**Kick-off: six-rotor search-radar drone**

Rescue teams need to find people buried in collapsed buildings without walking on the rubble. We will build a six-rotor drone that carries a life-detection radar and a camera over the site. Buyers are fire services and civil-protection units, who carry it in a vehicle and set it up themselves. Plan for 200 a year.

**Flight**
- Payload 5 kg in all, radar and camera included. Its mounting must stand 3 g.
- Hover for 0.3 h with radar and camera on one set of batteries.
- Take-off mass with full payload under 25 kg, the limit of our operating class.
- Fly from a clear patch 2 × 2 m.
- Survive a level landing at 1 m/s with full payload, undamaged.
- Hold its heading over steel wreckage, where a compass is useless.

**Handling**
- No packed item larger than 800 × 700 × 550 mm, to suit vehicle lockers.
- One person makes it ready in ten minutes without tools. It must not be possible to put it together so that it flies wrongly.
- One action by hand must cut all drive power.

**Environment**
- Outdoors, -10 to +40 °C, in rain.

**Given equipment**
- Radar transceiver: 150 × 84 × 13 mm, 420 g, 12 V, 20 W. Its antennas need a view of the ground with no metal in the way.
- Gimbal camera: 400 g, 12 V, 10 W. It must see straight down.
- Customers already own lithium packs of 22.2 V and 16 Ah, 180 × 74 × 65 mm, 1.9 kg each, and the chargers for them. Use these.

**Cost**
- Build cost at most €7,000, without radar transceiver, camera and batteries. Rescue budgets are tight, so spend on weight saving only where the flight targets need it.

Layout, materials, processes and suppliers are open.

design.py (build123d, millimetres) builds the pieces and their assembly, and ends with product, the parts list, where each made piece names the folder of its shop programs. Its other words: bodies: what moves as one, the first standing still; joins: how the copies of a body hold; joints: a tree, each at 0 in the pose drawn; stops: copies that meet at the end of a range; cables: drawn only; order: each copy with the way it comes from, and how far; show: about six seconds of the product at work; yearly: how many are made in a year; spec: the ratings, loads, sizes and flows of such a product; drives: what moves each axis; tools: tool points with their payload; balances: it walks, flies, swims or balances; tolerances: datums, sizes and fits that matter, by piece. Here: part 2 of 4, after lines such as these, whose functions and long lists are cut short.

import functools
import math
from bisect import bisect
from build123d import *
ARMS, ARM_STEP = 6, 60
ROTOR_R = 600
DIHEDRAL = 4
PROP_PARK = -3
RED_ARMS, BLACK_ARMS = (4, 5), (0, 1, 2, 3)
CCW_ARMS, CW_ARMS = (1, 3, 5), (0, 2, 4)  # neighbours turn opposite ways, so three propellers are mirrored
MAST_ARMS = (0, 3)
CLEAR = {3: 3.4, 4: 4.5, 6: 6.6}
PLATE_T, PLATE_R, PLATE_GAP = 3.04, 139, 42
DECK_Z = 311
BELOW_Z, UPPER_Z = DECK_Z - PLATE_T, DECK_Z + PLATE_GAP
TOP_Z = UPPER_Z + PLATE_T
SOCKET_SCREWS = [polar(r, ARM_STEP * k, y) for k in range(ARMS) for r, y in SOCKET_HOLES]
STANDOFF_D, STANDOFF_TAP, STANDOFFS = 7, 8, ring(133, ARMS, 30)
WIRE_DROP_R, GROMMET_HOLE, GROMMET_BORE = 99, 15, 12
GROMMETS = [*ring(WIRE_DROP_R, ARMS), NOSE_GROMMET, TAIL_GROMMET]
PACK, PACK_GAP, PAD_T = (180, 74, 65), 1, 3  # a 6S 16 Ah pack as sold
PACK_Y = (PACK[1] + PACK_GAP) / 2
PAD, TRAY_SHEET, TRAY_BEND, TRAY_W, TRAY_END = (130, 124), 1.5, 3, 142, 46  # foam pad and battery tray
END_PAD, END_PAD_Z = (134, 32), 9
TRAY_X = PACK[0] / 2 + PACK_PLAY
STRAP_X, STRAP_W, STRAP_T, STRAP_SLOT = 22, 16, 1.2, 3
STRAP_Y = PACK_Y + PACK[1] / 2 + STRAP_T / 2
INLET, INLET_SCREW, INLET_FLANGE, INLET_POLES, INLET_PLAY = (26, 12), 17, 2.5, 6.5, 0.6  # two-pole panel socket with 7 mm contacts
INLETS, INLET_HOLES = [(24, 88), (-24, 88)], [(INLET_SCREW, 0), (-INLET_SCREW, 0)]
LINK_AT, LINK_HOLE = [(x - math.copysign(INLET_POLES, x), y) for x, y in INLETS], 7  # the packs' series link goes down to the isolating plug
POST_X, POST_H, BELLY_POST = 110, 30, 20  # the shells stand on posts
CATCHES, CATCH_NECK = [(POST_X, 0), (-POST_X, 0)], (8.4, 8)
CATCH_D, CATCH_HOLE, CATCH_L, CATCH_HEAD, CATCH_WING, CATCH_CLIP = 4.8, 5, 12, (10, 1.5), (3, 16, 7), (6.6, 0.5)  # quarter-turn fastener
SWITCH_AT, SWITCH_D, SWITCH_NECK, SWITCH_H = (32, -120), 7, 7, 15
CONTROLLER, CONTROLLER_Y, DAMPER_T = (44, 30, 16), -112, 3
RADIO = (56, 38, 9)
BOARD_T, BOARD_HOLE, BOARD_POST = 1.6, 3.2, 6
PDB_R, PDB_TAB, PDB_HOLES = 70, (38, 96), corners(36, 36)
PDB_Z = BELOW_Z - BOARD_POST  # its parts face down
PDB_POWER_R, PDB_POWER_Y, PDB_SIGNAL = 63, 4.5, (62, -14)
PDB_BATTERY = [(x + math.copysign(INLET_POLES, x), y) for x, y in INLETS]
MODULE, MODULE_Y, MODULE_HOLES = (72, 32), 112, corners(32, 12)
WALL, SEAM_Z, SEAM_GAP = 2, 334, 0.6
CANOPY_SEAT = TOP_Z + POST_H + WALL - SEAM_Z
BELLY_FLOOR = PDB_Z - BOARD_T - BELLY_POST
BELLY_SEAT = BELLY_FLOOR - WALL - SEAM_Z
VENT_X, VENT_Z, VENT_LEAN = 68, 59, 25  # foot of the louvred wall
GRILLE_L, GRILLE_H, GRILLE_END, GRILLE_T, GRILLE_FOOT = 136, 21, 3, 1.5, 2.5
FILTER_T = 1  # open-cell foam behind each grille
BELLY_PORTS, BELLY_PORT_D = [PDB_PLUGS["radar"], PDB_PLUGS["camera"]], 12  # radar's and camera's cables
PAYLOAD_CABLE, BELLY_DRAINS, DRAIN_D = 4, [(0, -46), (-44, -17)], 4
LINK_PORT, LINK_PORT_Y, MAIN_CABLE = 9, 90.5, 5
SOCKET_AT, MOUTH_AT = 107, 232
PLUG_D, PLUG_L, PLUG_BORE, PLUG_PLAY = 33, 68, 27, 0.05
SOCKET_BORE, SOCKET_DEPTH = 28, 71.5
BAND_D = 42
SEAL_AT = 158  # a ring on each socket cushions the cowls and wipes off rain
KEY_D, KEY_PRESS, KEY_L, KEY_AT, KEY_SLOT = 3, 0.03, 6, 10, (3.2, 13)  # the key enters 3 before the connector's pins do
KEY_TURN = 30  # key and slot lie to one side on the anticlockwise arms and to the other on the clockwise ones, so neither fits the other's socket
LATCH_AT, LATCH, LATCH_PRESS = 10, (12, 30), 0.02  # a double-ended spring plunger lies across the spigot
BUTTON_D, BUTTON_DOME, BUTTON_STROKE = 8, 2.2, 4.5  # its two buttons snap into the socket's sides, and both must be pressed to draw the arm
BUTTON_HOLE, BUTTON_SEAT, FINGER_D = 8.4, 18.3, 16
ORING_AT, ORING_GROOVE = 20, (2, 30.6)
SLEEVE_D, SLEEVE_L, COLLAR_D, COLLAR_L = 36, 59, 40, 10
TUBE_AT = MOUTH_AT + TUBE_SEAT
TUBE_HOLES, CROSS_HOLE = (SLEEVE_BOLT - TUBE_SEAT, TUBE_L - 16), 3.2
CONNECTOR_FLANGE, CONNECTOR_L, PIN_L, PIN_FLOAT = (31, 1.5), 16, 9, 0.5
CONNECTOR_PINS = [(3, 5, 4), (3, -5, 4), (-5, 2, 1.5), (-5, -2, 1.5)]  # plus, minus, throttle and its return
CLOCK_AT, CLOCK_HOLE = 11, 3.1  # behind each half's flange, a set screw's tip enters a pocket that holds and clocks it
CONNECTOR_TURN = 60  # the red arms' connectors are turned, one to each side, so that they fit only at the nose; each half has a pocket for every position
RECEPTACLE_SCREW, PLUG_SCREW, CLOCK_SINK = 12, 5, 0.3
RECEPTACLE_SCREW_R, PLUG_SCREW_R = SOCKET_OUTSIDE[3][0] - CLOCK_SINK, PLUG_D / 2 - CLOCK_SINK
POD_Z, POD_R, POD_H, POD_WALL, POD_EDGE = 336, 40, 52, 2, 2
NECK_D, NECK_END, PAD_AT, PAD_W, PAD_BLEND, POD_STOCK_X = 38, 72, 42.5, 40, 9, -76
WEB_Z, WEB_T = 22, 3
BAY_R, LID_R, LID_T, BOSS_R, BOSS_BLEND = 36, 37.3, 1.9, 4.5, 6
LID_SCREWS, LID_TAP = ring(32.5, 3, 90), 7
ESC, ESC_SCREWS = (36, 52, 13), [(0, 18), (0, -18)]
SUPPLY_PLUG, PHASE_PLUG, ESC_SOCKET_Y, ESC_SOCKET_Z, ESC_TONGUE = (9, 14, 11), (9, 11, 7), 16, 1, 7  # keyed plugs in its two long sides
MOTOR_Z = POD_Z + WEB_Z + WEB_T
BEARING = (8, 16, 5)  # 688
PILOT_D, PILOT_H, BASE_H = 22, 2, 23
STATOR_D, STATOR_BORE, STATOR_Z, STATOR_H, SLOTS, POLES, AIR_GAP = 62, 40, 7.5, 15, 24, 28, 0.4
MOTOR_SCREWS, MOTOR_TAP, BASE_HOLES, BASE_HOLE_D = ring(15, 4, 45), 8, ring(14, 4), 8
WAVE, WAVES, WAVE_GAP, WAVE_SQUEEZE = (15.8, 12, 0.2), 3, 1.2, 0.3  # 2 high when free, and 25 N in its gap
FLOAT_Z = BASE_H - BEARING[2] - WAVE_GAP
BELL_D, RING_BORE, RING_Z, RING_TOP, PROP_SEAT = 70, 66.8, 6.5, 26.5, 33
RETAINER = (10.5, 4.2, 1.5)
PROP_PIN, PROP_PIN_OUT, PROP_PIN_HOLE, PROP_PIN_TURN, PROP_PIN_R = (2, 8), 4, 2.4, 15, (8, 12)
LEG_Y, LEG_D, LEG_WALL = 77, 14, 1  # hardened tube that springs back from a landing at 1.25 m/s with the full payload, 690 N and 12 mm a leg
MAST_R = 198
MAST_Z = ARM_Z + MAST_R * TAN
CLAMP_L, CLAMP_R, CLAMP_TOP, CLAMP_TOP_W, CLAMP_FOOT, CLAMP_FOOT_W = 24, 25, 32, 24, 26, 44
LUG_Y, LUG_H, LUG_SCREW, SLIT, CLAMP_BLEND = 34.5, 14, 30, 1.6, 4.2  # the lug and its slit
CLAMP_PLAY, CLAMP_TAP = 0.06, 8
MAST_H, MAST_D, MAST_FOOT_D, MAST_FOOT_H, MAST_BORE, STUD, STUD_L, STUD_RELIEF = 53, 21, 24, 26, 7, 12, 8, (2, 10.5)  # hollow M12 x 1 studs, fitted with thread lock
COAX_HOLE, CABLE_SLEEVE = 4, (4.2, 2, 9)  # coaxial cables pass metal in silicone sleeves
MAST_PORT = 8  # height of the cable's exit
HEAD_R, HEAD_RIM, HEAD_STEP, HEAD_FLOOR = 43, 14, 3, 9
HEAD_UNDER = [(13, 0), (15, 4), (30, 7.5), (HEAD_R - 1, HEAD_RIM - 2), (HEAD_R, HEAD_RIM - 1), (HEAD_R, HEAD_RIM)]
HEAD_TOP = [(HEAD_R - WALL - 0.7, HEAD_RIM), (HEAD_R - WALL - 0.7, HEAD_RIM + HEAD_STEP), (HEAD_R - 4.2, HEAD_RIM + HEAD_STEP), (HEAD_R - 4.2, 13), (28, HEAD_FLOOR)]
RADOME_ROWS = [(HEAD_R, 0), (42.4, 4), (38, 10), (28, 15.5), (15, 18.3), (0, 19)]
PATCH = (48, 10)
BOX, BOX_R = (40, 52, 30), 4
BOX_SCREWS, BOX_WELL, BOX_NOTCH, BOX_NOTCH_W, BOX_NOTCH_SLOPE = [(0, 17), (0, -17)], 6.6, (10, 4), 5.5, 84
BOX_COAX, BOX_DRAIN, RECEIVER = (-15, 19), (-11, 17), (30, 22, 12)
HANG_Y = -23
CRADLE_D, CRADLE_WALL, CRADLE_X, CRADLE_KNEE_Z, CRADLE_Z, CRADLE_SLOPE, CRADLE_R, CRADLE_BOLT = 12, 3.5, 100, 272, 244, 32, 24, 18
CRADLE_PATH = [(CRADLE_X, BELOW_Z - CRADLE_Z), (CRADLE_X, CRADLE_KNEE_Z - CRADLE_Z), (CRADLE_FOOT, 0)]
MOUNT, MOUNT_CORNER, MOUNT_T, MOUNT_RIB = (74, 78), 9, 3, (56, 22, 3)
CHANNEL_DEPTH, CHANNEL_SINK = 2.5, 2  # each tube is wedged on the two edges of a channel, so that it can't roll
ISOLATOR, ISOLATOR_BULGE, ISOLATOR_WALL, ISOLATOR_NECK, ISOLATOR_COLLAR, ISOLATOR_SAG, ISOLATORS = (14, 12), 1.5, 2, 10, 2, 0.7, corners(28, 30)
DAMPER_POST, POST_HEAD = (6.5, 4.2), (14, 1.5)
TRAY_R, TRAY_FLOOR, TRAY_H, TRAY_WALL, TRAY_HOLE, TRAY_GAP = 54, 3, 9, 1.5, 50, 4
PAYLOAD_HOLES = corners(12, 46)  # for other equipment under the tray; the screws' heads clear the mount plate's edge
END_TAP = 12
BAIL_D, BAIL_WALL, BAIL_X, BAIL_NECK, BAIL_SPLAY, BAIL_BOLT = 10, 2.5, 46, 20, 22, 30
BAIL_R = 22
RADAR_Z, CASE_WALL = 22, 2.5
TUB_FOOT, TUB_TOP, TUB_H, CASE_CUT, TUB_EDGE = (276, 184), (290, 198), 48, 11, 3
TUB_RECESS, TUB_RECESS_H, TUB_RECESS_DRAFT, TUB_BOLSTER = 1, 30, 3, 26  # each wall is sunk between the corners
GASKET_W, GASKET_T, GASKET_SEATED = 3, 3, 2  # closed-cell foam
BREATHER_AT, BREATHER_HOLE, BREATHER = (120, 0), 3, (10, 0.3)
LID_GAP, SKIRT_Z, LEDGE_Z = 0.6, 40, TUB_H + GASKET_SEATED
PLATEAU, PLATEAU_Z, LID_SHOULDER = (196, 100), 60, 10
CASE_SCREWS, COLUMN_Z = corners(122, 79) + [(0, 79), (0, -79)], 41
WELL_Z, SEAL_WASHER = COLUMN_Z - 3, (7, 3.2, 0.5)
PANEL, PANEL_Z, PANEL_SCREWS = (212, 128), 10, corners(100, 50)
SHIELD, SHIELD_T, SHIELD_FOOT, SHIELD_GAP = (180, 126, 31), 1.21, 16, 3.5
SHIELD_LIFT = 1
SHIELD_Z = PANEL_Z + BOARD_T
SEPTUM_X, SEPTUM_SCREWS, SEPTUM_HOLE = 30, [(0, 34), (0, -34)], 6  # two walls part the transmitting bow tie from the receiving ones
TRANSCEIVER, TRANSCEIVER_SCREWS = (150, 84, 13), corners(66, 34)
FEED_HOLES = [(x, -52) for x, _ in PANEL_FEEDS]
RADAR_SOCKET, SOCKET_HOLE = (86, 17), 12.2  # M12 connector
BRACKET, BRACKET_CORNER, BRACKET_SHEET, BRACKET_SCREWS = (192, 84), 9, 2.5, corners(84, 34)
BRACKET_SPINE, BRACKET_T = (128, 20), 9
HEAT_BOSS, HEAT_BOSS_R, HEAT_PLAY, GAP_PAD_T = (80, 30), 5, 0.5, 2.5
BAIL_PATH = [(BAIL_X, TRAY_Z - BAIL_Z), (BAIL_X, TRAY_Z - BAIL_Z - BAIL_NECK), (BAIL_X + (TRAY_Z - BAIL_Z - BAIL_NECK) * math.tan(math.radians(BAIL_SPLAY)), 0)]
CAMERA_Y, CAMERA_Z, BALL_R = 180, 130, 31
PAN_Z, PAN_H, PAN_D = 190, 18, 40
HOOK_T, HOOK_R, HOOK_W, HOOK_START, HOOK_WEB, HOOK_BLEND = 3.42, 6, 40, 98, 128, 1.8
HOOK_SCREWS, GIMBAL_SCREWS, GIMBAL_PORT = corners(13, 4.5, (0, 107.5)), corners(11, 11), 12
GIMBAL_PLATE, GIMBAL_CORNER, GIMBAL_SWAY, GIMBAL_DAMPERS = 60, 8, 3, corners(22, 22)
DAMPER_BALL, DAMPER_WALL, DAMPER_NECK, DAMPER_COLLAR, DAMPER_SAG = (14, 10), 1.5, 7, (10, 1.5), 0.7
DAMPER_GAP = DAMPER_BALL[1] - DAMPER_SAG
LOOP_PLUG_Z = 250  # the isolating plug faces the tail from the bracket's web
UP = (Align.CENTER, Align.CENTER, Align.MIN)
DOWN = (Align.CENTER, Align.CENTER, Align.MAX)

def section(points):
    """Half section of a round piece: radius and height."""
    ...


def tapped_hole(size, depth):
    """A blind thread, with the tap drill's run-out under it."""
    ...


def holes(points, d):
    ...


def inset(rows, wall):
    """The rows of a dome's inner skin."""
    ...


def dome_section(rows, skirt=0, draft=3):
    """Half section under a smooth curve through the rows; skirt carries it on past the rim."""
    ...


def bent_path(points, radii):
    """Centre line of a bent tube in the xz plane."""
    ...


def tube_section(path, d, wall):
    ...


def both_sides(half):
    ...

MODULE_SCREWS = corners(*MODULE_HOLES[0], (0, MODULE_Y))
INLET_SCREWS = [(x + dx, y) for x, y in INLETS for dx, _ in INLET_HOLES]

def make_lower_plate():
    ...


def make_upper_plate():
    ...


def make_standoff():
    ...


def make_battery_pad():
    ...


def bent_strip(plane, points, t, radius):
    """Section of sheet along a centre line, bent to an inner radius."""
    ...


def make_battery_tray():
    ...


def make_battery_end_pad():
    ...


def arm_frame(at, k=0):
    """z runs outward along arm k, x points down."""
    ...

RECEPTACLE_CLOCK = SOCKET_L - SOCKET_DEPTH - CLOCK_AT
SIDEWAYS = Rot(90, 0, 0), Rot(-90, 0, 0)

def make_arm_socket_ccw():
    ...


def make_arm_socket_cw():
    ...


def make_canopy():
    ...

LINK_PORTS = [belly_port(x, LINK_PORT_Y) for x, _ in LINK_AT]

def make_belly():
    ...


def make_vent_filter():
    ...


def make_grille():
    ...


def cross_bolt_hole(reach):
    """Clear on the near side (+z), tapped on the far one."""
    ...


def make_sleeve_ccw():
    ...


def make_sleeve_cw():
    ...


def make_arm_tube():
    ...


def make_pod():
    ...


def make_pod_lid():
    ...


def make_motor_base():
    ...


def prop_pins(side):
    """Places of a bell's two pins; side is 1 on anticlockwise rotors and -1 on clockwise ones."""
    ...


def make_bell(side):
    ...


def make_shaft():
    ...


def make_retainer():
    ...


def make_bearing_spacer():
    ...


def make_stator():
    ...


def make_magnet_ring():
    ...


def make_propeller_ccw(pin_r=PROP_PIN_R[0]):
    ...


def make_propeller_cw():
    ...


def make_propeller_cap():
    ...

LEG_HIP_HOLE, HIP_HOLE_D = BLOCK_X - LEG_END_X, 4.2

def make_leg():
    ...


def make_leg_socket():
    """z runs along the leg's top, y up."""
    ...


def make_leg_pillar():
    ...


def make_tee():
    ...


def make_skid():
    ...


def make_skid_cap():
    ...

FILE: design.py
# ================================================================ masts
def clamp_outline():
    with BuildSketch() as sketch:
        Circle(CLAMP_R)
        Rectangle(CLAMP_TOP_W, CLAMP_TOP, align=(Align.CENTER, Align.MIN))
        Rectangle(CLAMP_FOOT_W, CLAMP_FOOT, align=(Align.CENTER, Align.MAX))
        Rectangle(LUG_Y, LUG_H, align=(Align.MAX, Align.CENTER))
        fillet([v for v in sketch.vertices() if abs(math.hypot(v.X, v.Y) - CLAMP_R) < 0.01 and abs(v.Y) > 1], CLAMP_BLEND)
    return sketch.sketch


def make_mast_clamp():
    """z runs outward, y up."""
    with BuildPart() as clamp:
        extrude(clamp_outline(), amount=CLAMP_L / 2, both=True)
        with Locations(Rot(-DIHEDRAL, 0, 0)):
            Hole((BAND_D + CLAMP_PLAY) / 2, CLAMP_L)
        with Locations((-CLAMP_R, 0, 0)):
            Box(2 * (LUG_Y - CLAMP_R) + 2, SLIT, CLAMP_L, mode=Mode.SUBTRACT)
        with Locations(Rot(-90, 0, 0)):
            Cylinder(STUD / 2, CLAMP_TOP, align=UP, mode=Mode.SUBTRACT)
            with Locations((-LUG_SCREW, 0, 0)):
                cross_bolt_hole(LUG_H / 2)
        with Locations(*[Pos(y, -CLAMP_FOOT, x) * Rot(90, 0, 0) for x, y in BOX_SCREWS]):
            tapped_hole(3, CLAMP_TAP)
    return clamp.part


def stud(foot, way):
    return [(STUD_RELIEF[1] / 2, foot), (STUD_RELIEF[1] / 2, foot + way * STUD_RELIEF[0]), (STUD / 2, foot + way * STUD_RELIEF[0]),
            (STUD / 2, foot + way * (STUD_L - 0.7)), (STUD / 2 - 0.7, foot + way * STUD_L)]


MAST_OUTSIDE = [*reversed(stud(0, -1)), (MAST_FOOT_D / 2, 0), (MAST_FOOT_D / 2, MAST_FOOT_H), (MAST_D / 2, MAST_FOOT_H + 3), (MAST_D / 2, MAST_H), *stud(MAST_H, 1)]


def make_mast():
    with BuildPart() as mast:
        revolve(section([*MAST_OUTSIDE, (MAST_BORE / 2, MAST_H + STUD_L), (MAST_BORE / 2, -STUD_L)]), Axis.Z)
        with Locations(Pos(0, 0, MAST_PORT) * Rot(-90, 0, 0)):
            Cylinder(COAX_HOLE / 2, MAST_FOOT_D, align=UP, mode=Mode.SUBTRACT)
    return mast.part


def make_antenna_base():
    with BuildPart() as base:
        revolve(section([*HEAD_UNDER, *HEAD_TOP, (STUD / 2, HEAD_FLOOR), (STUD / 2, 0)]), Axis.Z)
    return base.part


def make_radome():
    with BuildPart() as radome:
        revolve(dome_section(RADOME_ROWS), Axis.Z)
        revolve(dome_section(inset(RADOME_ROWS, WALL), 1), Axis.Z, mode=Mode.SUBTRACT)
    return radome.part


def box_outline(wall, z):
    lean = 2 * z * math.tan(math.radians(1))
    with BuildSketch(Plane.XY.offset(z)) as sketch:
        RectangleRounded(BOX[0] - 2 * wall + lean, BOX[1] - 2 * wall + lean, BOX_R - wall + lean / 2)
    return sketch.sketch


def make_side_box():
    """z = 0 at its rim."""
    with BuildPart() as box:
        loft([box_outline(0, 0), box_outline(0, -BOX[2])])
        fillet(box.edges().group_by(Axis.Z)[0], WALL)
        loft([box_outline(WALL, 0), box_outline(WALL, WALL - BOX[2])], mode=Mode.SUBTRACT)
        fillet(box.edges().filter_by_position(Axis.Z, WALL - BOX[2] - 0.01, WALL - BOX[2] + 0.01).filter_by(lambda e: abs(e.center().X) < BOX[0] / 2 - 1 and abs(e.center().Y) < BOX[1] / 2 - 1), 0.8)
        with Locations(*[(x, y, 0) for x, y in BOX_SCREWS]):  # screw wells
            Cone(BOX_WELL / 2 + 2, BOX_WELL / 2 + 1.5, BOX[2] - 1, align=DOWN)
            Hole(CLEAR[3] / 2, BOX[2])
            with Locations((0, 0, -3)):
                Cone(BOX_WELL / 2 + 0.4, BOX_WELL / 2, BOX[2] - 3, align=DOWN, mode=Mode.SUBTRACT)
        with Locations((*BOX_DRAIN, -BOX[2])):
            Hole(1.5, 2 * WALL)
        with BuildSketch(Plane.YZ.offset(-BOX[0] / 2)):  # notch for the receiver's cable
            with Locations((BOX_NOTCH[0], 0)):
                Trapezoid(BOX_NOTCH_W, BOX_NOTCH[1], BOX_NOTCH_SLOPE, rotation=180, align=(Align.CENTER, Align.MIN))
        extrude(amount=2 * WALL, mode=Mode.SUBTRACT)
    return box.part


def make_box_lid():
    with BuildPart() as lid:
        with BuildSketch():
            RectangleRounded(BOX[0], BOX[1], BOX_R)
            holes(BOX_SCREWS, CLEAR[3])
            holes([BOX_COAX], COAX_HOLE)
        extrude(amount=LID_T)
    return lid.part


# ================================================================ payload hanger
def make_hanger(half, radius, d, wall, bolt):
    path = bent_path(both_sides(half), [radius] * 4)
    with BuildPart() as tube:
        sweep(tube_section(path, d, wall), path)
        with Locations(*[(s * half[0][0], 0, half[0][1]) for s in (1, -1)]):
            Hole(3, END_TAP)
        with Locations((bolt, 0, 0), (-bolt, 0, 0)):
            Hole(HIP_HOLE_D / 2, d)
    return tube.part


def make_cradle():
    return make_hanger(CRADLE_PATH, CRADLE_R, CRADLE_D, CRADLE_WALL, CRADLE_BOLT)


def make_bail():
    return make_hanger(BAIL_PATH, BAIL_R, BAIL_D, BAIL_WALL, BAIL_BOLT)


MOUNT_H = MOUNT_T + MOUNT_RIB[2]


def channel_width(d):
    return 2 * math.sqrt(CHANNEL_SINK * (d - CHANNEL_SINK))


def make_mount_plate():
    with BuildPart() as plate:
        with BuildSketch():
            RectangleRounded(*MOUNT, MOUNT_CORNER)
            holes(ISOLATORS, ISOLATOR_NECK)
        extrude(amount=MOUNT_T)
        with BuildSketch(Plane.XY.offset(MOUNT_T)):
            RectangleRounded(*MOUNT_RIB[:2], 4)
        extrude(amount=MOUNT_RIB[2])
        with Locations((0, 0, MOUNT_H)):  # the cradle's channel
            Box(MOUNT[0], channel_width(CRADLE_D), CHANNEL_DEPTH, align=DOWN, mode=Mode.SUBTRACT)
        with Locations((CRADLE_BOLT, 0), (-CRADLE_BOLT, 0)):
            Hole(HIP_HOLE_D / 2, MOUNT_H)
    return plate.part


DAMPER_POST_L = TRAY_GAP + MOUNT_T + ISOLATOR[1] - ISOLATOR_SAG
DAMPER_POST_OUTSIDE = [(DAMPER_POST[0] / 2 - 0.3, 0), (DAMPER_POST[0] / 2, 0.3), (DAMPER_POST[0] / 2, DAMPER_POST_L), (POST_HEAD[0] / 2, DAMPER_POST_L), (POST_HEAD[0] / 2, DAMPER_POST_L + POST_HEAD[1])]


def make_damper_post():
    with BuildPart() as post:
        revolve(section([(0, 0), *DAMPER_POST_OUTSIDE, (0, DAMPER_POST_L + POST_HEAD[1])]), Axis.Z)
        Hole(DAMPER_POST[1] / 2)
    return post.part


TRAY_SECTION = [(TRAY_HOLE / 2, 0), (TRAY_R - 1, 0), (TRAY_R, 1), (TRAY_R, TRAY_H), (TRAY_R - TRAY_WALL, TRAY_H), (TRAY_R - TRAY_WALL, TRAY_FLOOR), (TRAY_HOLE / 2, TRAY_FLOOR)]


def make_damper_tray():
    with BuildPart() as tray:
        revolve(section(TRAY_SECTION), Axis.Z)
        with Locations(*ISOLATORS, *PAYLOAD_HOLES):
            Hole(CLEAR[4] / 2, TRAY_FLOOR)
        with Locations((BAIL_X, 0), (-BAIL_X, 0)):
            Hole(CLEAR[6] / 2, TRAY_FLOOR)
    return tray.part


def make_radar_bracket():
    with BuildPart() as bracket:
        with BuildSketch():
            RectangleRounded(*BRACKET, BRACKET_CORNER)
            holes(BRACKET_SCREWS, CLEAR[4])
            holes([RADAR_SOCKET], SOCKET_HOLE)
        extrude(amount=BRACKET_SHEET)
        with BuildSketch():
            RectangleRounded(*BRACKET_SPINE, 5)
        extrude(amount=BRACKET_T)
        with BuildSketch():
            RectangleRounded(*HEAT_BOSS, HEAT_BOSS_R)
        extrude(amount=-CASE_WALL)
        with Locations((0, 0, BRACKET_T)):
            Box(BRACKET[0], channel_width(BAIL_D), CHANNEL_DEPTH, align=DOWN, mode=Mode.SUBTRACT)
        with Locations((BAIL_BOLT, 0), (-BAIL_BOLT, 0)):
            Hole(2, BRACKET_T)
    return bracket.part


# ================================================================ radar
def case_outline(size, grow, z):
    """A rectangle with cut corners, grown all round."""
    with BuildSketch(Plane.XY.offset(z)) as sketch:
        Rectangle(size[0] + 2 * grow, size[1] + 2 * grow)
        chamfer(sketch.vertices(), CASE_CUT + grow * (2 - math.sqrt(2)))
        fillet(sketch.vertices(), max(5 + grow, 1))
    return sketch.sketch


def tub_sections(wall, sunk=0):
    return [case_outline(TUB_FOOT, -TUB_EDGE - 0.4 * wall - sunk, wall), case_outline(TUB_FOOT, -wall - sunk, TUB_EDGE + 0.5 * wall), case_outline(TUB_TOP, -wall - sunk, TUB_H)]


def tub_form(wall=0):
    with BuildPart() as form:
        loft(tub_sections(wall), ruled=True)
        length, width = (side - 2 * TUB_BOLSTER + 2 * wall for side in TUB_FOOT)
        for size in ((length, 2 * TUB_TOP[1]), (2 * TUB_TOP[0], width)):
            with BuildSketch():
                Rectangle(*size)
            extrude(amount=TUB_RECESS_H + wall, taper=TUB_RECESS_DRAFT, mode=Mode.SUBTRACT)
        loft(tub_sections(wall, TUB_RECESS), ruled=True)
    return form.part


def make_radar_tub():
    with BuildPart() as tub:
        add(tub_form())
        add(tub_form(CASE_WALL), mode=Mode.SUBTRACT)
        with Locations(*[(x, y, 0) for x, y in CASE_SCREWS]):  # screw wells, open below
            Cone(6.6, 5.8, COLUMN_Z, align=UP)
            Cone(4.6, 3.9, WELL_Z, align=UP, mode=Mode.SUBTRACT)
            Hole(1.6, COLUMN_Z)
        with Locations(BREATHER_AT):
            Hole(BREATHER_HOLE / 2, 2 * CASE_WALL)
        with Locations(*[(x, y, PANEL_Z) for x, y in PANEL_SCREWS]):
            Cone(3.3, 3.1, PANEL_Z - 1, align=DOWN)
            Hole(1.15, PANEL_Z - 2)
        fillet(tub.edges().filter_by(GeomType.CIRCLE).filter_by_position(Axis.Z, CASE_WALL - 0.01, CASE_WALL + 0.01).filter_by(lambda e: e.is_closed and e.radius > 3), 1)
    return tub.part


LID_OUT = LID_GAP + CASE_WALL
LID_RIM_Z = LEDGE_Z + CASE_WALL
INSERT_HOLE = (5, 9)


def lid_form():
    with BuildPart() as form:
        loft([case_outline(TUB_TOP, LID_OUT + 0.3, SKIRT_Z), case_outline(TUB_TOP, LID_OUT, LID_RIM_Z - 1.5), case_outline(TUB_TOP, LID_OUT - 1.5, LID_RIM_Z),
              case_outline(TUB_TOP, -LID_SHOULDER / 2, LID_RIM_Z + 0.5), case_outline(PLATEAU, 6, PLATEAU_Z - 2), case_outline(PLATEAU, 0, PLATEAU_Z)], ruled=True)
    return form.part


def make_radar_lid():
    with BuildPart() as lid:
        add(lid_form())
        loft([case_outline(TUB_TOP, LID_GAP + 0.3, SKIRT_Z), case_outline(TUB_TOP, LID_GAP, LEDGE_Z)], mode=Mode.SUBTRACT)
        loft([case_outline(TUB_TOP, -LID_SHOULDER / 2, LEDGE_Z), case_outline(PLATEAU, 6, PLATEAU_Z - 2 - CASE_WALL), case_outline(PLATEAU, 0, PLATEAU_Z - CASE_WALL)], ruled=True, mode=Mode.SUBTRACT)
        with BuildSketch(Plane.XY.offset(LEDGE_Z)):  # inner wall of the gasket's groove
            add(case_outline(TUB_TOP, -CASE_WALL - LID_GAP, 0))
            add(case_outline(TUB_TOP, -CASE_WALL - LID_GAP - 1.5, 0), mode=Mode.SUBTRACT)
        extrude(amount=-3)
        with Locations(*[(x, y, COLUMN_Z) for x, y in CASE_SCREWS]):
            Cone(3.6, 3.8, LID_RIM_Z + 0.8 - COLUMN_Z, align=UP)
            Cone(1.2, 1.08, LID_RIM_Z + 0.2 - COLUMN_Z, align=UP, mode=Mode.SUBTRACT)
        with Locations(*[(x, y, PLATEAU_Z) for x, y in BRACKET_SCREWS]):
            Cone(4.5, 4.8, INSERT_HOLE[1] + 2, align=DOWN)
            Hole(INSERT_HOLE[0] / 2, INSERT_HOLE[1])
        with BuildSketch(Plane.XY.offset(PLATEAU_Z)):  # window for the bracket's boss, and the connector's hole
            RectangleRounded(HEAT_BOSS[0] + 2 * HEAT_PLAY, HEAT_BOSS[1] + 2 * HEAT_PLAY, HEAT_BOSS_R + HEAT_PLAY)
            with Locations(RADAR_SOCKET):
                Circle(SOCKET_HOLE / 2)
        extrude(amount=-CASE_WALL, mode=Mode.SUBTRACT)
    return lid.part


def make_radar_gasket():
    with BuildPart() as gasket:
        extrude(case_outline(TUB_TOP, (GASKET_W - CASE_WALL) / 2, 0), amount=GASKET_T)
        extrude(case_outline(TUB_TOP, -(GASKET_W + CASE_WALL) / 2, 0), amount=GASKET_T, mode=Mode.SUBTRACT)
    return gasket.part


def make_radar_shield():
    (length, width, height), t = SHIELD, SHIELD_T
    x, y, z = (length - t) / 2, (width - t) / 2, height - t / 2
    with BuildPart() as shield:
        extrude(bent_strip(Plane.XZ, both_sides([(length / 2 + SHIELD_FOOT, t / 2), (x, t / 2), (x, z)]), t, t), amount=width / 2 - SHIELD_GAP, both=True)
        extrude(bent_strip(Plane.YZ, both_sides([(y, SHIELD_LIFT), (y, z)]), t, t), amount=length / 2 - SHIELD_GAP, both=True)
        with Locations(*PANEL_SCREWS):
            Hole(CLEAR[3] / 2, height)
        with Locations(*TRANSCEIVER_SCREWS, *SEPTUM_SCREWS):
            Hole(CLEAR[3] / 2, height)
        with Locations(*FEED_HOLES):
            Hole(COAX_HOLE / 2, height)
    return shield.part


SEPTUM_L, SEPTUM_H = SHIELD[1] - 2 * SHIELD_GAP, SHIELD[2] - SHIELD_T


def make_radar_septum():
    with BuildPart() as septum:
        extrude(bent_strip(Plane.XZ, both_sides([(SEPTUM_X, SHIELD_LIFT), (SEPTUM_X, SEPTUM_H - SHIELD_T / 2)]), SHIELD_T, SHIELD_T), amount=SEPTUM_L / 2, both=True)
        with Locations(*SEPTUM_SCREWS):
            Hole(CLEAR[3] / 2, SEPTUM_H)
        with Locations(FEED_HOLES[1]):
            Hole(SEPTUM_HOLE / 2, SEPTUM_H)
    return septum.part


HOOK_DROP = BELOW_Z - PAN_Z - PAN_H + DAMPER_GAP + HOOK_T
HOOK_END, HOOK_OPENING = CAMERA_Y - GIMBAL_PLATE / 2, PAN_D + 2 * GIMBAL_SWAY
LOOP_SEAT = Pos(0, HOOK_WEB, LOOP_PLUG_Z - BELOW_Z) * Rot(-90, 0, 0) * Rot(0, 0, 90)


def damper_seat(opening):
    with BuildSketch() as sketch:
        RectangleRounded(GIMBAL_PLATE, GIMBAL_PLATE, GIMBAL_CORNER)
        holes(GIMBAL_DAMPERS, DAMPER_NECK)
        holes([(0, 0)], opening)
    return sketch.sketch


def make_gimbal_plate():
    with BuildPart() as plate:
        extrude(damper_seat(GIMBAL_PORT), amount=HOOK_T)
        with Locations(*GIMBAL_SCREWS):
            Hole(CLEAR[3] / 2, HOOK_T)
    return plate.part


def make_camera_bracket():
    """z = 0 under the lower plate."""
    t = HOOK_T
    with BuildPart() as bracket:
        line = [(HOOK_START, -t / 2), (HOOK_WEB - t / 2, -t / 2), (HOOK_WEB - t / 2, t / 2 - HOOK_DROP), (HOOK_END, t / 2 - HOOK_DROP)]
        extrude(bent_strip(Plane.YZ, line, t, HOOK_R), amount=HOOK_W / 2, both=True)
        extrude(Pos(0, CAMERA_Y, -HOOK_DROP) * damper_seat(HOOK_OPENING), amount=t)
        fillet([bracket.edges().filter_by(Axis.Z).sort_by_distance((x, HOOK_END, -HOOK_DROP))[0] for x in (HOOK_W / 2, -HOOK_W / 2)], HOOK_BLEND)
        with Locations(*HOOK_SCREWS):
            Hole(CLEAR[3] / 2, HOOK_DROP)
        with BuildSketch(Plane(LOOP_SEAT)):  # the isolating plug's socket
            RectangleRounded(INLET[0] + INLET_PLAY, INLET[1] + INLET_PLAY, 0.8)
            with Locations(*INLET_HOLES):
                Circle(1.5)
        extrude(amount=-t, mode=Mode.SUBTRACT)
    return bracket.part


# ================================================================ boards; z = 0 on the side without parts
def pdb_outline():
    with BuildSketch() as sketch:
        Circle(PDB_R)
        Rectangle(2 * PDB_TAB[0], PDB_TAB[1], align=(Align.CENTER, Align.MIN))
        fillet([v for v in sketch.vertices() if v.Y > 1], 3)
    return sketch.sketch


def make_board(outline, screws):
    with BuildPart() as board:
        extrude(outline, amount=BOARD_T)
        with Locations(*screws):
            Hole(BOARD_HOLE / 2, BOARD_T)
    return board.part


def make_distribution_board():
    with BuildPart() as board:
        add(make_board(pdb_outline(), PDB_HOLES))
        with Locations(*PDB_BATTERY):  # 10 AWG
            Hole(2.2, BOARD_T)
        with Locations(*LINK_AT):
            Hole(LINK_HOLE / 2, BOARD_T)
        with PolarLocations(PDB_POWER_R, ARMS), Locations((0, PDB_POWER_Y), (0, -PDB_POWER_Y)):  # 14 AWG
            Hole(1.25, BOARD_T)
    return board.part


def make_power_module():
    return make_board(RectangleRounded(*MODULE, 2), MODULE_HOLES)


def make_antenna_panel():
    return make_board(RectangleRounded(*PANEL, 3), PANEL_SCREWS)


# ================================================================ bought parts
HEADS = {"ISO7380": {3: (5.7, 1.65), 4: (7.6, 2.2), 6: (10.5, 3.3)}, "ISO4762": {4: (7, 4)}, "TAPPING": {2.9: (5.5, 2.4)}}


@functools.cache
def make_screw(d, length, kind="ISO7380"):
    across, high = HEADS[kind][d]
    crown = [(across / 2, 0.15 * high), (0.21 * across, high), (0, high)]
    tip = [(0, -length), (0.1 * d, -length), (d / 2, 0.8 * d - length)] if kind == "TAPPING" else [(0, -length), (0.39 * d, -length), (d / 2, 0.12 * d - length)]
    with BuildPart() as screw:
        revolve(section([*tip, (d / 2, 0), (across / 2, 0), *crown]), Axis.Z)
    return screw.part


def make_cap_screw(d, length):
    across, high = HEADS["ISO4762"][d]
    with BuildPart() as screw:
        Cylinder(d / 2, length, align=DOWN)
        Cylinder(across / 2, high, align=UP)
        chamfer(screw.edges().group_by(Axis.Z)[0], 0.12 * d)
        chamfer(screw.edges().group_by(Axis.Z)[-1], 0.1 * d)
    return screw.part


def make_set_screw(length):
    with BuildPart() as screw:
        Cylinder(1.5, length, align=DOWN)
        chamfer(screw.edges().group_by(Axis.Z)[0], 0.35)
    return screw.part


def make_ring(outside, bore, height, align=UP):
    with BuildPart() as part:
        Cylinder(outside / 2, height, align=align)
        if bore:
            Hole(bore / 2, height)
    return part.part


POST_TAP, UNIT_TAP = 9, 7


def make_hexagon(across, bore, height, stud=0):
    """Nuts and spacers; a spacer's stud points down."""
    with BuildPart() as part:
        with BuildSketch():
            RegularPolygon(across / 2, 6, major_radius=False)
        extrude(amount=height)
        with Locations((0, 0, height)):
            Hole(bore / 2, min(height - 1, POST_TAP) if stud else height)
        if stud:
            Cylinder(bore / 2, stud, align=DOWN)
    return part.part


def make_oring(bore, cord):
    with BuildPart() as seal:
        Torus((bore + cord) / 2, cord / 2)
    return seal.part


def make_grommet(hole, bore, sheet):
    r, lip = hole / 2, 1.2
    with BuildPart() as grommet:
        revolve(section([(bore / 2, -lip), (r + 1, -lip), (r + 1, 0), (r, 0), (r, sheet), (r + 1, sheet), (r + 1, sheet + lip), (bore / 2, sheet + lip)]), Axis.Z)
    return grommet.part


def make_connector(d, pins, screw_tip):
    """Blind-mate connector with pointed pins and floating, funnelled sockets; z = 0 on its mating face, the body below."""
    with BuildPart() as connector:
        Cylinder(CONNECTOR_FLANGE[0] / 2, CONNECTOR_FLANGE[1], align=DOWN)
        Cylinder(d / 2 - 0.05, CONNECTOR_FLANGE[1] + CONNECTOR_L, align=DOWN)
        with Locations(*[Rot(0, 0, turn) * Pos(screw_tip, 0, -CONNECTOR_FLANGE[1] - CLOCK_AT) * Rot(0, 90, 0) for turn in (0, CONNECTOR_TURN, -CONNECTOR_TURN)]):
            Cylinder(CLOCK_HOLE / 2, d, align=UP, mode=Mode.SUBTRACT)
        for x, y, pin in CONNECTOR_PINS:
            with Locations((x, y)):
                Cylinder(pin / 2, PIN_L, align=UP) if pins else CounterSinkHole(pin / 2 + 0.03, pin / 2 + 2 * PIN_FLOAT, PIN_L + 1, 60)
        if pins:
            chamfer(connector.edges().group_by(Axis.Z)[-1], PIN_FLOAT)
    return connector.part


BUTTON_TOP, BUTTON_FOOT, BUTTON_COLLAR = BUTTON_SEAT + BUTTON_DOME, 7, (9.8, 2)


def make_latch_barrel():
    """z runs across the arm."""
    bore, lip = BUTTON_COLLAR[0] / 2 + 0.05, BUTTON_FOOT + BUTTON_COLLAR[1]
    half = [(0, BUTTON_FOOT - BUTTON_STROKE), (bore, BUTTON_FOOT - BUTTON_STROKE), (bore, lip), (BUTTON_D / 2 + 0.03, lip), (BUTTON_D / 2 + 0.03, LATCH[1] / 2),
            (LATCH[0] / 2 - 0.3, LATCH[1] / 2), (LATCH[0] / 2, LATCH[1] / 2 - 0.3)]
    with BuildPart() as barrel:
        revolve(section([*half, *[(r, -z) for r, z in reversed(half)]]), Axis.Z)
    return barrel.part

def make_latch_button():
    r, collar, lip = BUTTON_D / 2, BUTTON_COLLAR[0] / 2, BUTTON_FOOT + BUTTON_COLLAR[1]
    with BuildPart() as button:
        with BuildSketch(Plane.XZ):
            with BuildLine():
                TangentArc((0, BUTTON_TOP), (r, BUTTON_SEAT), tangent=(1, 0))
                Polyline((r, BUTTON_SEAT), (r, lip), (collar, lip), (collar, BUTTON_FOOT), (0, BUTTON_FOOT), (0, BUTTON_TOP))
            make_face()
        revolve(axis=Axis.Z)
    return button.part


def make_wave_washer():
    outside, bore, t = WAVE
    rise, steps = WAVE_GAP + WAVE_SQUEEZE - t, 8
    with BuildPart() as wave:
        for k in range(steps + 1):
            with BuildSketch(Plane.XZ.rotated((0, 0, 360 / WAVES * k / steps))), Locations(((outside + bore) / 4, rise * math.sin(math.pi * k / steps) ** 2)):
                Rectangle((outside - bore) / 2, t, align=(Align.CENTER, Align.MIN))
        loft()
    with BuildPart() as washer:
        with PolarLocations(0, WAVES):
            add(wave.part)
    return washer.part


def tongue_section(plug, play=0):
    """Narrower at the top, so that a plug goes in one way only."""
    with BuildSketch(Plane.YZ) as sketch, Locations((0, plug[2] / 2)):
        Trapezoid(plug[1] - 2 + play, plug[2] - 2 + play, 75)
    return sketch.sketch


def esc_socket(turn, side):
    return Rot(0, 0, turn) * Pos(ESC[0] / 2, side * ESC_SOCKET_Y, ESC_SOCKET_Z)


ESC_SOCKETS = [(esc_socket(0, 1), SUPPLY_PLUG), (esc_socket(180, -1), PHASE_PLUG)]


def make_speed_controller():
    with BuildPart() as esc:
        add(make_unit(ESC, ESC_SCREWS))
        for place, plug in ESC_SOCKETS:
            extrude(place * tongue_section(plug, -PLUG_GRIP), amount=-ESC_TONGUE, mode=Mode.SUBTRACT)
    return esc.part


def make_esc_plug(size):
    with BuildPart() as plug:
        Box(*size, align=(Align.MIN, Align.CENTER, Align.MIN))
        extrude(tongue_section(size), amount=0.5 - ESC_TONGUE)
    return plug.part


def make_catch_post():
    with BuildPart() as post:
        add(make_hexagon(9, 4, POST_H - CATCH_NECK[1], 8))
        Cylinder(CATCH_NECK[0] / 2, POST_H, align=UP)
        with Locations((0, 0, POST_H)):
            CounterBoreHole(CATCH_D / 2 + 0.05, CATCH_CLIP[0] / 2 + 0.1, CATCH_CLIP[1] + 0.3, CATCH_L)
    return post.part


def make_catch_stud():
    with BuildPart() as stud:
        Cylinder(CATCH_D / 2, CATCH_L, align=DOWN)
        chamfer(stud.edges().group_by(Axis.Z)[0], 1)
        Cylinder(CATCH_HEAD[0] / 2, CATCH_HEAD[1], align=UP)
        Box(*CATCH_WING, align=UP)
        fillet(stud.edges().group_by(Axis.Z)[-1].filter_by(Axis.X), 4)
    return stud.part


def make_unit(size, screws=(), radius=2):
    """A cased unit with M3 holes in its underside."""
    with BuildPart() as unit:
        with BuildSketch():
            RectangleRounded(size[0], size[1], radius)
        extrude(amount=size[2])
        if screws:
            with Locations(*screws):
                Hole(1.5, UNIT_TAP)
    return unit.part


PACK_CAP, PACK_CAP_X = (22, 26, 11), 46


def make_pack():
    with BuildPart() as pack:
        Box(*PACK, align=UP)
        fillet(pack.edges().filter_by(Axis.Y), TRAY_BEND + 1)
        with Locations((PACK_CAP_X, 0, PACK[2])):  # protection board and lead exit
            Box(*PACK_CAP, align=UP)
    return pack.part


def make_strap():
    high = PLATE_T + PAD_T + TRAY_SHEET + PACK[2]
    with BuildPart() as strap:
        with BuildSketch(Plane.YZ), Locations((0, high / 2)):
            RectangleRounded(2 * STRAP_Y + STRAP_T, high + 2 * STRAP_T, STRAP_T)
            Rectangle(2 * STRAP_Y - STRAP_T, high, mode=Mode.SUBTRACT)
        extrude(amount=STRAP_W / 2, both=True)
    return strap.part


INLET_DEPTH, INLET_PLUG_H, PLUG_GRIP, PULL_RING = 18, 12, 0.04, (26, 19, 8)


def make_battery_socket():
    with BuildPart() as socket:
        Box(2 * INLET_SCREW + 7, INLET[1], INLET_FLANGE, align=UP)
        Box(*INLET, INLET_DEPTH, align=DOWN)
        with Locations((0, 0, INLET_FLANGE)):
            Box(INLET[0] - 2, INLET[1] - 2, 11, align=DOWN, mode=Mode.SUBTRACT)
        with Locations(*INLET_HOLES):
            Hole(1.6, INLET_FLANGE)
    return socket.part


def make_battery_plug():
    with BuildPart() as plug:
        Box(*INLET, INLET_PLUG_H, align=UP)
        Box(INLET[0] - 2 + PLUG_GRIP, INLET[1] - 2 + PLUG_GRIP, 10.5, align=DOWN)
    return plug.part


def make_isolating_plug():
    """Its two poles are bridged inside."""
    with BuildPart() as plug:
        add(make_battery_plug())
        with BuildSketch(Plane.XZ), Locations((0, INLET_PLUG_H + PULL_RING[1] / 2)):
            Circle(PULL_RING[0] / 2)
            Circle(PULL_RING[1] / 2 - 0.5, mode=Mode.SUBTRACT)
        extrude(amount=PULL_RING[2] / 2, both=True)
    return plug.part


def make_switch():
    with BuildPart() as switch:
        revolve(section([(0, -SWITCH_H), (2, -SWITCH_H), (2, -10), (5, -10), (5, 0), (SWITCH_D / 2, 0), (SWITCH_D / 2, SWITCH_NECK), (2, SWITCH_NECK), (2, 12), (0, 12)]), Axis.Z)
    return switch.part


M12_SOCKET_H, M12_TAIL, M12_NUT, M12_PLUG_H = 14, 11, 8, 32


def make_m12_socket():
    """z = 0 on the panel."""
    with BuildPart() as socket:
        revolve(section([(0, -M12_TAIL), (6, -M12_TAIL), (6, 0), (7.5, 0), (7.5, 3), (6, 3), (6, M12_SOCKET_H), (0, M12_SOCKET_H)]), Axis.Z)
    return socket.part


def make_m12_plug():
    """z = 0 on the socket's face."""
    with BuildPart() as plug:
        revolve(section([(0, 0), (6, 0), (6, -M12_NUT), (7.3, -M12_NUT), (7.3, 4), (6, 5), (6, 22), (3.5, M12_PLUG_H), (0, M12_PLUG_H)]), Axis.Z)
    return plug.part


CAMERA_PLUG = (10, 16, 6)


def make_camera_plug():
    with BuildPart() as plug:
        Cylinder(CAMERA_PLUG[0] / 2, CAMERA_PLUG[1], align=UP)
        Cylinder((CAMERA_PLUG[0] - 2 + PLUG_GRIP) / 2, CAMERA_PLUG[2], align=DOWN)
    return plug.part


def make_isolator():
    """A hollow cushion on a neck that snaps into the plate, with a collar under it for the rebound; z = 0 on the plate."""
    r, high, bore = ISOLATOR[0] / 2, ISOLATOR[1], DAMPER_POST[0] / 2
    foot, waist = -MOUNT_T - ISOLATOR_COLLAR, r + ISOLATOR_BULGE
    with BuildPart() as mount:
        with BuildSketch(Plane.XZ):
            with BuildLine():
                Polyline((bore, 1.5), (bore, foot), (r, foot), (r, -MOUNT_T), (ISOLATOR_NECK / 2, -MOUNT_T), (ISOLATOR_NECK / 2, 0), (r, 0))
                ThreePointArc((r, 0), (waist, high / 2), (r, high))
                Polyline((r, high), (bore, high), (bore, high - 1.5))
                ThreePointArc((bore, high - 1.5), (waist - ISOLATOR_WALL, high / 2), (bore, 1.5))
            make_face()
        revolve(axis=Axis.Z)
    return mount.part


def make_gimbal_damper():
    """A hollow ball, as it sits under the camera's weight, with a neck and a collar at each end; z = 0 in its middle."""
    neck, collar, waist, seat = DAMPER_NECK / 2, DAMPER_COLLAR[0] / 2, DAMPER_BALL[0] / 2, DAMPER_GAP / 2
    bore, lip, top = neck - DAMPER_WALL, seat + HOOK_T, seat + HOOK_T + DAMPER_COLLAR[1]
    upper = [(collar, seat), (neck, seat), (neck, lip), (collar, lip), (collar, top), (bore, top), (bore, seat - DAMPER_WALL)]
    lower = [(r, -z) for r, z in upper]
    with BuildPart() as damper:
        with BuildSketch(Plane.XZ):
            with BuildLine():
                Polyline(*upper)
                ThreePointArc(upper[-1], (waist - DAMPER_WALL, 0), lower[-1])
                Polyline(*reversed(lower))
                ThreePointArc(lower[0], (waist, 0), upper[0])
            make_face()
        revolve(axis=Axis.Z)
    return damper.part


def make_gimbal_base():
    with BuildPart() as base:
        Cylinder(PAN_D / 2, PAN_H, align=UP)
        chamfer(base.edges().group_by(Axis.Z)[0], 2)
        with Locations(*[(x, y, PAN_H) for x, y in GIMBAL_SCREWS]):
            Hole(1.5, 6)
        Hole(6, 8)
        with Locations((0, 0, PAN_H)):  # the cable's socket
            Hole(CAMERA_PLUG[0] / 2 - 1, CAMERA_PLUG[2] + 0.5)
    return base.part


YOKE_X, YOKE_T, YOKE_W = BALL_R - 4, 9, 28


def make_gimbal_yoke():
    """z = 0 on the tilt axis."""
    top = PAN_Z - CAMERA_Z - 0.5
    with BuildPart() as yoke:
        with BuildSketch(Plane.XZ):
            Polygon((12, top), (-YOKE_X + 6, top), (-YOKE_X - YOKE_T, top - 16), (-YOKE_X - YOKE_T, 0), (-YOKE_X, 0), (-YOKE_X, top - 20), (-YOKE_X + 10, top - 8), (12, top - 8), align=None)
        extrude(amount=YOKE_W / 2 - 3, both=True)
        with Locations((0, 0, top)):
            Cylinder(PAN_D / 2 - 3, 8, align=DOWN)
            Cylinder(5.95, 8, align=UP)
        with Locations(Pos(-YOKE_X, 0, 0) * Rot(0, -90, 0)):  # tilt motor
            Cylinder(YOKE_W / 2 + 2, YOKE_T + 2, align=UP)
            Cylinder(4.95, 8, align=DOWN)
    return yoke.part


def make_camera():
    with BuildPart() as camera:
        Sphere(BALL_R, rotation=(0, 90, 0))
        split(bisect_by=Plane.YZ.offset(0.5 - YOKE_X), keep=Keep.TOP)
        split(bisect_by=Plane.XZ.offset(7 - BALL_R), keep=Keep.TOP)
        with Locations(Pos(-YOKE_X, 0, 0) * Rot(0, 90, 0)):
            Hole(5, 8.5)
        with Locations(*[Pos(x, BALL_R - 7, 0) * Rot(90, 0, 0) for x in (9, -9)]):  # visible and infrared lenses
            Hole(7, 2)
    return camera.part


# ================================================================ places
FLIP = Rot(180, 0, 0)
EVERY = range(ARMS)
SIDES = (1, -1)
LEGS = [(0, 1), (180, -1), (180, 1), (0, -1)]  # side of the aircraft, and end of its skid
PACK_Z = DECK_Z + PAD_T + TRAY_SHEET
RADAR = Pos(0, HANG_Y, RADAR_Z)
HANGER = Pos(0, HANG_Y, 0)
PDB = Pos(0, 0, PDB_Z) * Rot(0, 180, 0)
SHIELD_TOP = SHIELD_Z + SHIELD[2]
RADAR_INLET = RADAR * Pos(*RADAR_SOCKET, PLATEAU_Z + BRACKET_SHEET)
LOOP_INLET = Pos(0, 0, BELOW_Z) * LOOP_SEAT
GIMBAL_TOP = Pos(0, CAMERA_Y, PAN_Z + PAN_H)
BOX_TOP = -CLAMP_FOOT - LID_T
HEAD_Z = CLAMP_TOP + MAST_H


def pod_place(k):
    return Rot(0, 0, ARM_STEP * k) * Pos(ROTOR_R, 0, POD_Z)


def motor_place(k):
    return Rot(0, 0, ARM_STEP * k) * Pos(ROTOR_R, 0, MOTOR_Z)


def rotor_place(k):
    return motor_place(k) * Rot(0, 0, 90 + PROP_PARK)


def mast_place(k):
    return Rot(0, 0, ARM_STEP * k) * Pos(MAST_R, 0, MAST_Z)


def radial(k, at, r, turn=0):
    """Under arm k, with z pointing away from its axis."""
    return arm_frame(at, k) * Rot(0, 0, turn) * Pos(r, 0, 0) * Rot(0, 90, 0)


def hand(k):
    return 1 if k in CCW_ARMS else -1


def connector_turn(k):
    return -hand(k) * CONNECTOR_TURN if k in RED_ARMS else 0


def key_place(k):
    return radial(k, MOUTH_AT - KEY_AT, PLUG_BORE / 2, hand(k) * KEY_TURN)


def button_places(k):
    return [arm_frame(MOUTH_AT - LATCH_AT, k) * side for side in SIDEWAYS]


def leg_place(turn, end, x, z):
    return Rot(0, 0, turn) * Pos(x, end * LEG_Y, z)


def grille_place(turn):
    return Rot(0, 0, turn) * Pos(VENT_X, 0, SEAM_Z + VENT_Z) * Rot(0, -VENT_LEAN, 0) * Plane.YZ.location * Pos(0, GRILLE_FOOT, 0)


def at(points, z, turn=Location()):
    return [Pos(x, y, z) * turn for x, y in points]


if __name__ == "__main__":
    socket_ccw, socket_cw, sleeve_ccw, sleeve_cw = make_arm_socket_ccw(), make_arm_socket_cw(), make_sleeve_ccw(), make_sleeve_cw()
    tube, pod, lid, barrel, button, wave_washer = make_arm_tube(), make_pod(), make_pod_lid(), make_latch_barrel(), make_latch_button(), make_wave_washer()
    base, shaft, retainer, stator, magnets = make_motor_base(), make_shaft(), make_retainer(), make_stator(), make_magnet_ring()
    bell_ccw, bell_cw, prop_pin = make_bell(1), make_bell(-1), make_ring(PROP_PIN[0], 0, PROP_PIN[1])
    ccw, cw, cap, standoff, grille = make_propeller_ccw(), make_propeller_cw(), make_propeller_cap(), make_standoff(), make_grille()
    leg, block, pillar, tee, skid, foot = make_leg(), make_leg_socket(), make_leg_pillar(), make_tee(), make_skid(), make_skid_cap()
    clamp, mast, head, radome, box, box_lid = make_mast_clamp(), make_mast(), make_antenna_base(), make_radome(), make_side_box(), make_box_lid()
    outer_ring, inner_ring, spacer = make_ring(BEARING[1], 10.8, BEARING[2]), make_ring(10.6, BEARING[0], BEARING[2]), make_bearing_spacer()
    receptacle, arm_plug = make_connector(SOCKET_BORE, False, RECEPTACLE_SCREW_R - RECEPTACLE_SCREW), make_connector(PLUG_BORE, True, PLUG_SCREW_R - PLUG_SCREW)
    key, receptacle_screw, plug_screw = make_ring(KEY_D, 0, KEY_L), make_set_screw(RECEPTACLE_SCREW), make_set_screw(PLUG_SCREW)
    plug_seal, cowl_seal, isolator, damper_post = make_oring(30, 1.5), make_oring(47, 2.5), make_isolator(), make_damper_post()
    grommet, cable_grip = make_grommet(GROMMET_HOLE, GROMMET_BORE, PLATE_T), make_grommet(BELLY_PORT_D, PAYLOAD_CABLE - 0.2, WALL)
    link_grip, supply_plug, phase_plug = make_grommet(LINK_PORT, MAIN_CABLE - 0.2, WALL), make_esc_plug(SUPPLY_PLUG), make_esc_plug(PHASE_PLUG)
    esc, receiver, patch, insert = make_speed_controller(), make_unit(RECEIVER), make_ring(PATCH[0], 0, PATCH[1]), make_ring(INSERT_HOLE[0], 4, 8, DOWN)
    pack, strap, end_pad, battery_socket, battery_plug = make_pack(), make_strap(), make_battery_end_pad(), make_battery_socket(), make_battery_plug()
    board_post, belly_post = make_hexagon(5.5, 3, BOARD_POST, 4), make_hexagon(5.5, 3, BELLY_POST, 6)
    canopy_post, catch_stud, catch_clip = make_catch_post(), make_catch_stud(), make_ring(CATCH_CLIP[0], CATCH_D - PLUG_GRIP, CATCH_CLIP[1], DOWN)
    nut, m4_nut, vent_filter, cable_sleeve = make_hexagon(5.5, 3, 4), make_hexagon(7, 4, 5), make_vent_filter(), make_ring(*CABLE_SLEEVE)
    m3x6, m3x8, m3x10, m3x12, m3x25 = (make_screw(3, length) for length in (6, 8, 10, 12, 25))
    m4x8, m4x10, m4x16, m4x25, m4x30 = (make_screw(4, length) for length in (8, 10, 16, 25, 30))
    m4x55, m6x12, gimbal_damper = make_cap_screw(4, 55), make_screw(6, 12), make_gimbal_damper()
    bearing_z = (-PILOT_H, BASE_H - BEARING[2])
    coax_ways = [*[mast_place(k) * Pos(0, MAST_BORE / 2, CLAMP_TOP + MAST_PORT) * Rot(-90, 0, 0) for k in MAST_ARMS],
                 *[mast_place(k) * Pos(*BOX_COAX, BOX_TOP - 5.5) for k in MAST_ARMS], *[RADAR * p for p in at(FEED_HOLES, SHIELD_TOP - 7)]]

    assembly = Compound(children=[
        Pos(0, 0, BELOW_Z) * make_lower_plate(),  # Lower plate-1
        Pos(0, 0, UPPER_Z) * make_upper_plate(),  # Upper plate-1
        *[arm_frame(SOCKET_AT, k) * socket_ccw for k in CCW_ARMS],  # Arm socket CCW
        *[arm_frame(SOCKET_AT, k) * socket_cw for k in CW_ARMS],  # Arm socket CW
        *[p * standoff for p in at(STANDOFFS, DECK_Z)],  # Hub standoff
        *[p * m3x8 for p in at(SOCKET_SCREWS + STANDOFFS, BELOW_Z, FLIP) + at(SOCKET_SCREWS + STANDOFFS, TOP_Z)],  # Hub screw, thread lock
        *[arm_frame(MOUTH_AT - SOCKET_DEPTH + CONNECTOR_FLANGE[1], k) * Rot(0, 0, connector_turn(k)) * receptacle for k in EVERY],  # Arm receptacle
        *[radial(k, SOCKET_AT + RECEPTACLE_CLOCK, RECEPTACLE_SCREW_R) * receptacle_screw for k in EVERY],  # Receptacle set screw, thread lock
        *[arm_frame(SEAL_AT, k) * cowl_seal for k in EVERY],  # Cowl seal
        *[p * grommet for p in at(GROMMETS, BELOW_Z)],  # Grommet
        Pos(0, 0, SEAM_Z) * make_canopy(),  # Canopy-1
        *[grille_place(turn) * vent_filter for turn in (0, 180)],  # Vent filter
        *[grille_place(turn) * Pos(0, 0, FILTER_T) * grille for turn in (0, 180)],  # Vent grille
        *[p * canopy_post for p in at(CATCHES, TOP_Z)],  # Canopy post, thread lock
        *[p * catch_stud for p in at(CATCHES, SEAM_Z + CANOPY_SEAT)],  # Canopy stud
        *[p * catch_clip for p in at(CATCHES, TOP_Z + POST_H)],  # Stud retainer
        Pos(0, 0, SEAM_Z) * make_belly(),  # Belly-1
        *[p * cable_grip for p in at(BELLY_PORTS, SEAM_Z + BELLY_SEAT)],  # Cable grip
        *[Pos(0, 0, SEAM_Z) * p * link_grip for p in LINK_PORTS],  # Link grip
        *[p * m3x8 for p in at(PDB_HOLES, SEAM_Z + BELLY_SEAT, FLIP)],  # Belly screw
        Pos(0, 0, DECK_Z) * make_battery_pad(),  # Battery pad-1
        Pos(0, 0, DECK_Z + PAD_T) * make_battery_tray(),  # Battery tray-1
        *[Rot(0, 0, turn) * Pos(TRAY_X - PAD_T, 0, PACK_Z + END_PAD_Z + END_PAD[1] / 2) * Plane.YZ.location * end_pad for turn in (0, 180)],  # Battery end pad
        *[Rot(0, 0, turn) * Pos(0, PACK_Y, PACK_Z) * pack for turn in (0, 180)],  # Battery pack
        *[Pos(s * STRAP_X, 0, BELOW_Z) * strap for s in SIDES],  # Battery strap
        *[p * battery_socket for p in at(INLETS, TOP_Z)],  # Battery socket
        *[p * battery_plug for p in at(INLETS, TOP_Z + INLET_FLANGE)],  # Battery plug
        *[p * m3x6 for p in at(INLET_SCREWS, TOP_Z + INLET_FLANGE) + [LOOP_INLET * p for p in at(INLET_HOLES, INLET_FLANGE)]],  # Battery socket screw, nylon patch
        PDB * make_distribution_board(),  # Distribution board-1
        Pos(0, MODULE_Y, DECK_Z + BOARD_POST) * make_power_module(),  # Power module-1
        *[p * board_post for p in at(PDB_HOLES, BELOW_Z, FLIP) + at(MODULE_SCREWS, DECK_Z)],  # Board post
        *[p * belly_post for p in at(PDB_HOLES, PDB_Z - BOARD_T, FLIP)],  # Belly post
        *[p * m3x6 for p in at(MODULE_SCREWS, DECK_Z + BOARD_POST + BOARD_T)],  # Board screw
        Pos(0, CONTROLLER_Y, DECK_Z) * make_unit((CONTROLLER[0] - 4, CONTROLLER[1] - 4, DAMPER_T)),  # Controller damper-1
        Pos(0, CONTROLLER_Y, DECK_Z + DAMPER_T) * make_unit(CONTROLLER),  # Flight controller-1
        Pos(0, 0, BELLY_FLOOR) * make_unit(RADIO),  # Radio-1
        Pos(*SWITCH_AT, DECK_Z) * FLIP * make_switch(),  # Arming switch-1
        Pos(*SWITCH_AT, BELOW_Z) * FLIP * make_hexagon(10, SWITCH_D, 2),  # Switch nut-1

        *[arm_frame(MOUTH_AT, k) * sleeve_ccw for k in CCW_ARMS],  # Arm sleeve CCW
        *[arm_frame(MOUTH_AT, k) * sleeve_cw for k in CW_ARMS],  # Arm sleeve CW
        *[button_places(k)[0] * barrel for k in EVERY],  # Latch barrel
        *[p * button for k in EVERY for p in button_places(k)],  # Latch button
        *[key_place(k) * key for k in EVERY],  # Key pin
        *[arm_frame(MOUTH_AT - ORING_AT, k) * plug_seal for k in EVERY],  # Plug seal
        *[arm_frame(MOUTH_AT - PLUG_L - CONNECTOR_FLANGE[1], k) * Rot(0, 0, connector_turn(k)) * FLIP * arm_plug for k in EVERY],  # Arm plug
        *[radial(k, MOUTH_AT - PLUG_L + CLOCK_AT, PLUG_SCREW_R) * plug_screw for k in EVERY],  # Plug set screw, thread lock
        *[arm_frame(TUBE_AT, k) * tube for k in BLACK_ARMS],  # Arm tube
        *[arm_frame(TUBE_AT, k) * tube for k in RED_ARMS],  # Red arm tube
        *[pod_place(k) * pod for k in BLACK_ARMS],  # Motor pod
        *[pod_place(k) * pod for k in RED_ARMS],  # Red motor pod
        *[radial(k, TUBE_AT + TUBE_HOLES[0], COLLAR_D / 2) * m3x6 for k in EVERY],  # Sleeve locating screw, thread lock
        *[radial(k, TUBE_AT + TUBE_HOLES[1], NECK_D / 2) * m3x6 for k in EVERY],  # Pod locating screw, thread lock
        *[pod_place(k) * lid for k in EVERY],  # Pod lid
        *[pod_place(k) * p * m3x8 for k in EVERY for p in at(LID_SCREWS, 0, FLIP)],  # Pod lid screw, thread lock
        *[pod_place(k) * Pos(0, 0, LID_T) * esc for k in EVERY],  # Speed controller
        *[pod_place(k) * Pos(0, 0, LID_T) * ESC_SOCKETS[0][0] * supply_plug for k in EVERY],  # Supply plug
        *[pod_place(k) * Pos(0, 0, LID_T) * ESC_SOCKETS[1][0] * phase_plug for k in EVERY],  # Phase plug
        *[pod_place(k) * p * m3x6 for k in EVERY for p in at(ESC_SCREWS, 0, FLIP)],  # Speed controller screw, thread lock
        *[motor_place(k) * base for k in EVERY],  # Motor base
        *[motor_place(k) * p * m4x10 for k in EVERY for p in at(MOTOR_SCREWS, -WEB_T, FLIP)],  # Motor screw, thread lock
        *[motor_place(k) * Pos(0, 0, STATOR_Z) * stator for k in EVERY],  # Motor stator
        *[motor_place(k) * Pos(0, 0, z) * outer_ring for k in EVERY for z in bearing_z],  # Bearing outer ring
        *[motor_place(k) * Pos(0, 0, FLOAT_Z) * wave_washer for k in EVERY],  # Bearing wave washer
        *[rotor_place(k) * Pos(0, 0, z) * inner_ring for k in EVERY for z in bearing_z],  # Bearing inner ring
        *[rotor_place(k) * Pos(0, 0, BEARING[2] - PILOT_H) * spacer for k in EVERY],  # Bearing spacer
        *[rotor_place(k) * shaft for k in EVERY],  # Motor shaft
        *[rotor_place(k) * bell_ccw for k in CCW_ARMS],  # Motor bell CCW
        *[rotor_place(k) * bell_cw for k in CW_ARMS],  # Motor bell CW
        *[rotor_place(k) * p * prop_pin for k in EVERY for p in at(prop_pins(hand(k)), PROP_SEAT + PROP_PIN_OUT - PROP_PIN[1])],  # Propeller pin
        *[rotor_place(k) * Pos(0, 0, RING_Z) * magnets for k in EVERY],  # Magnet ring
        *[rotor_place(k) * Pos(0, 0, -PILOT_H - RETAINER[2]) * retainer for k in EVERY],  # Shaft retainer
        *[rotor_place(k) * Pos(0, 0, -PILOT_H - RETAINER[2]) * FLIP * m4x8 for k in EVERY],  # Shaft screw, thread lock
        *[rotor_place(k) * Pos(0, 0, PROP_SEAT) * ccw for k in CCW_ARMS],  # Propeller CCW
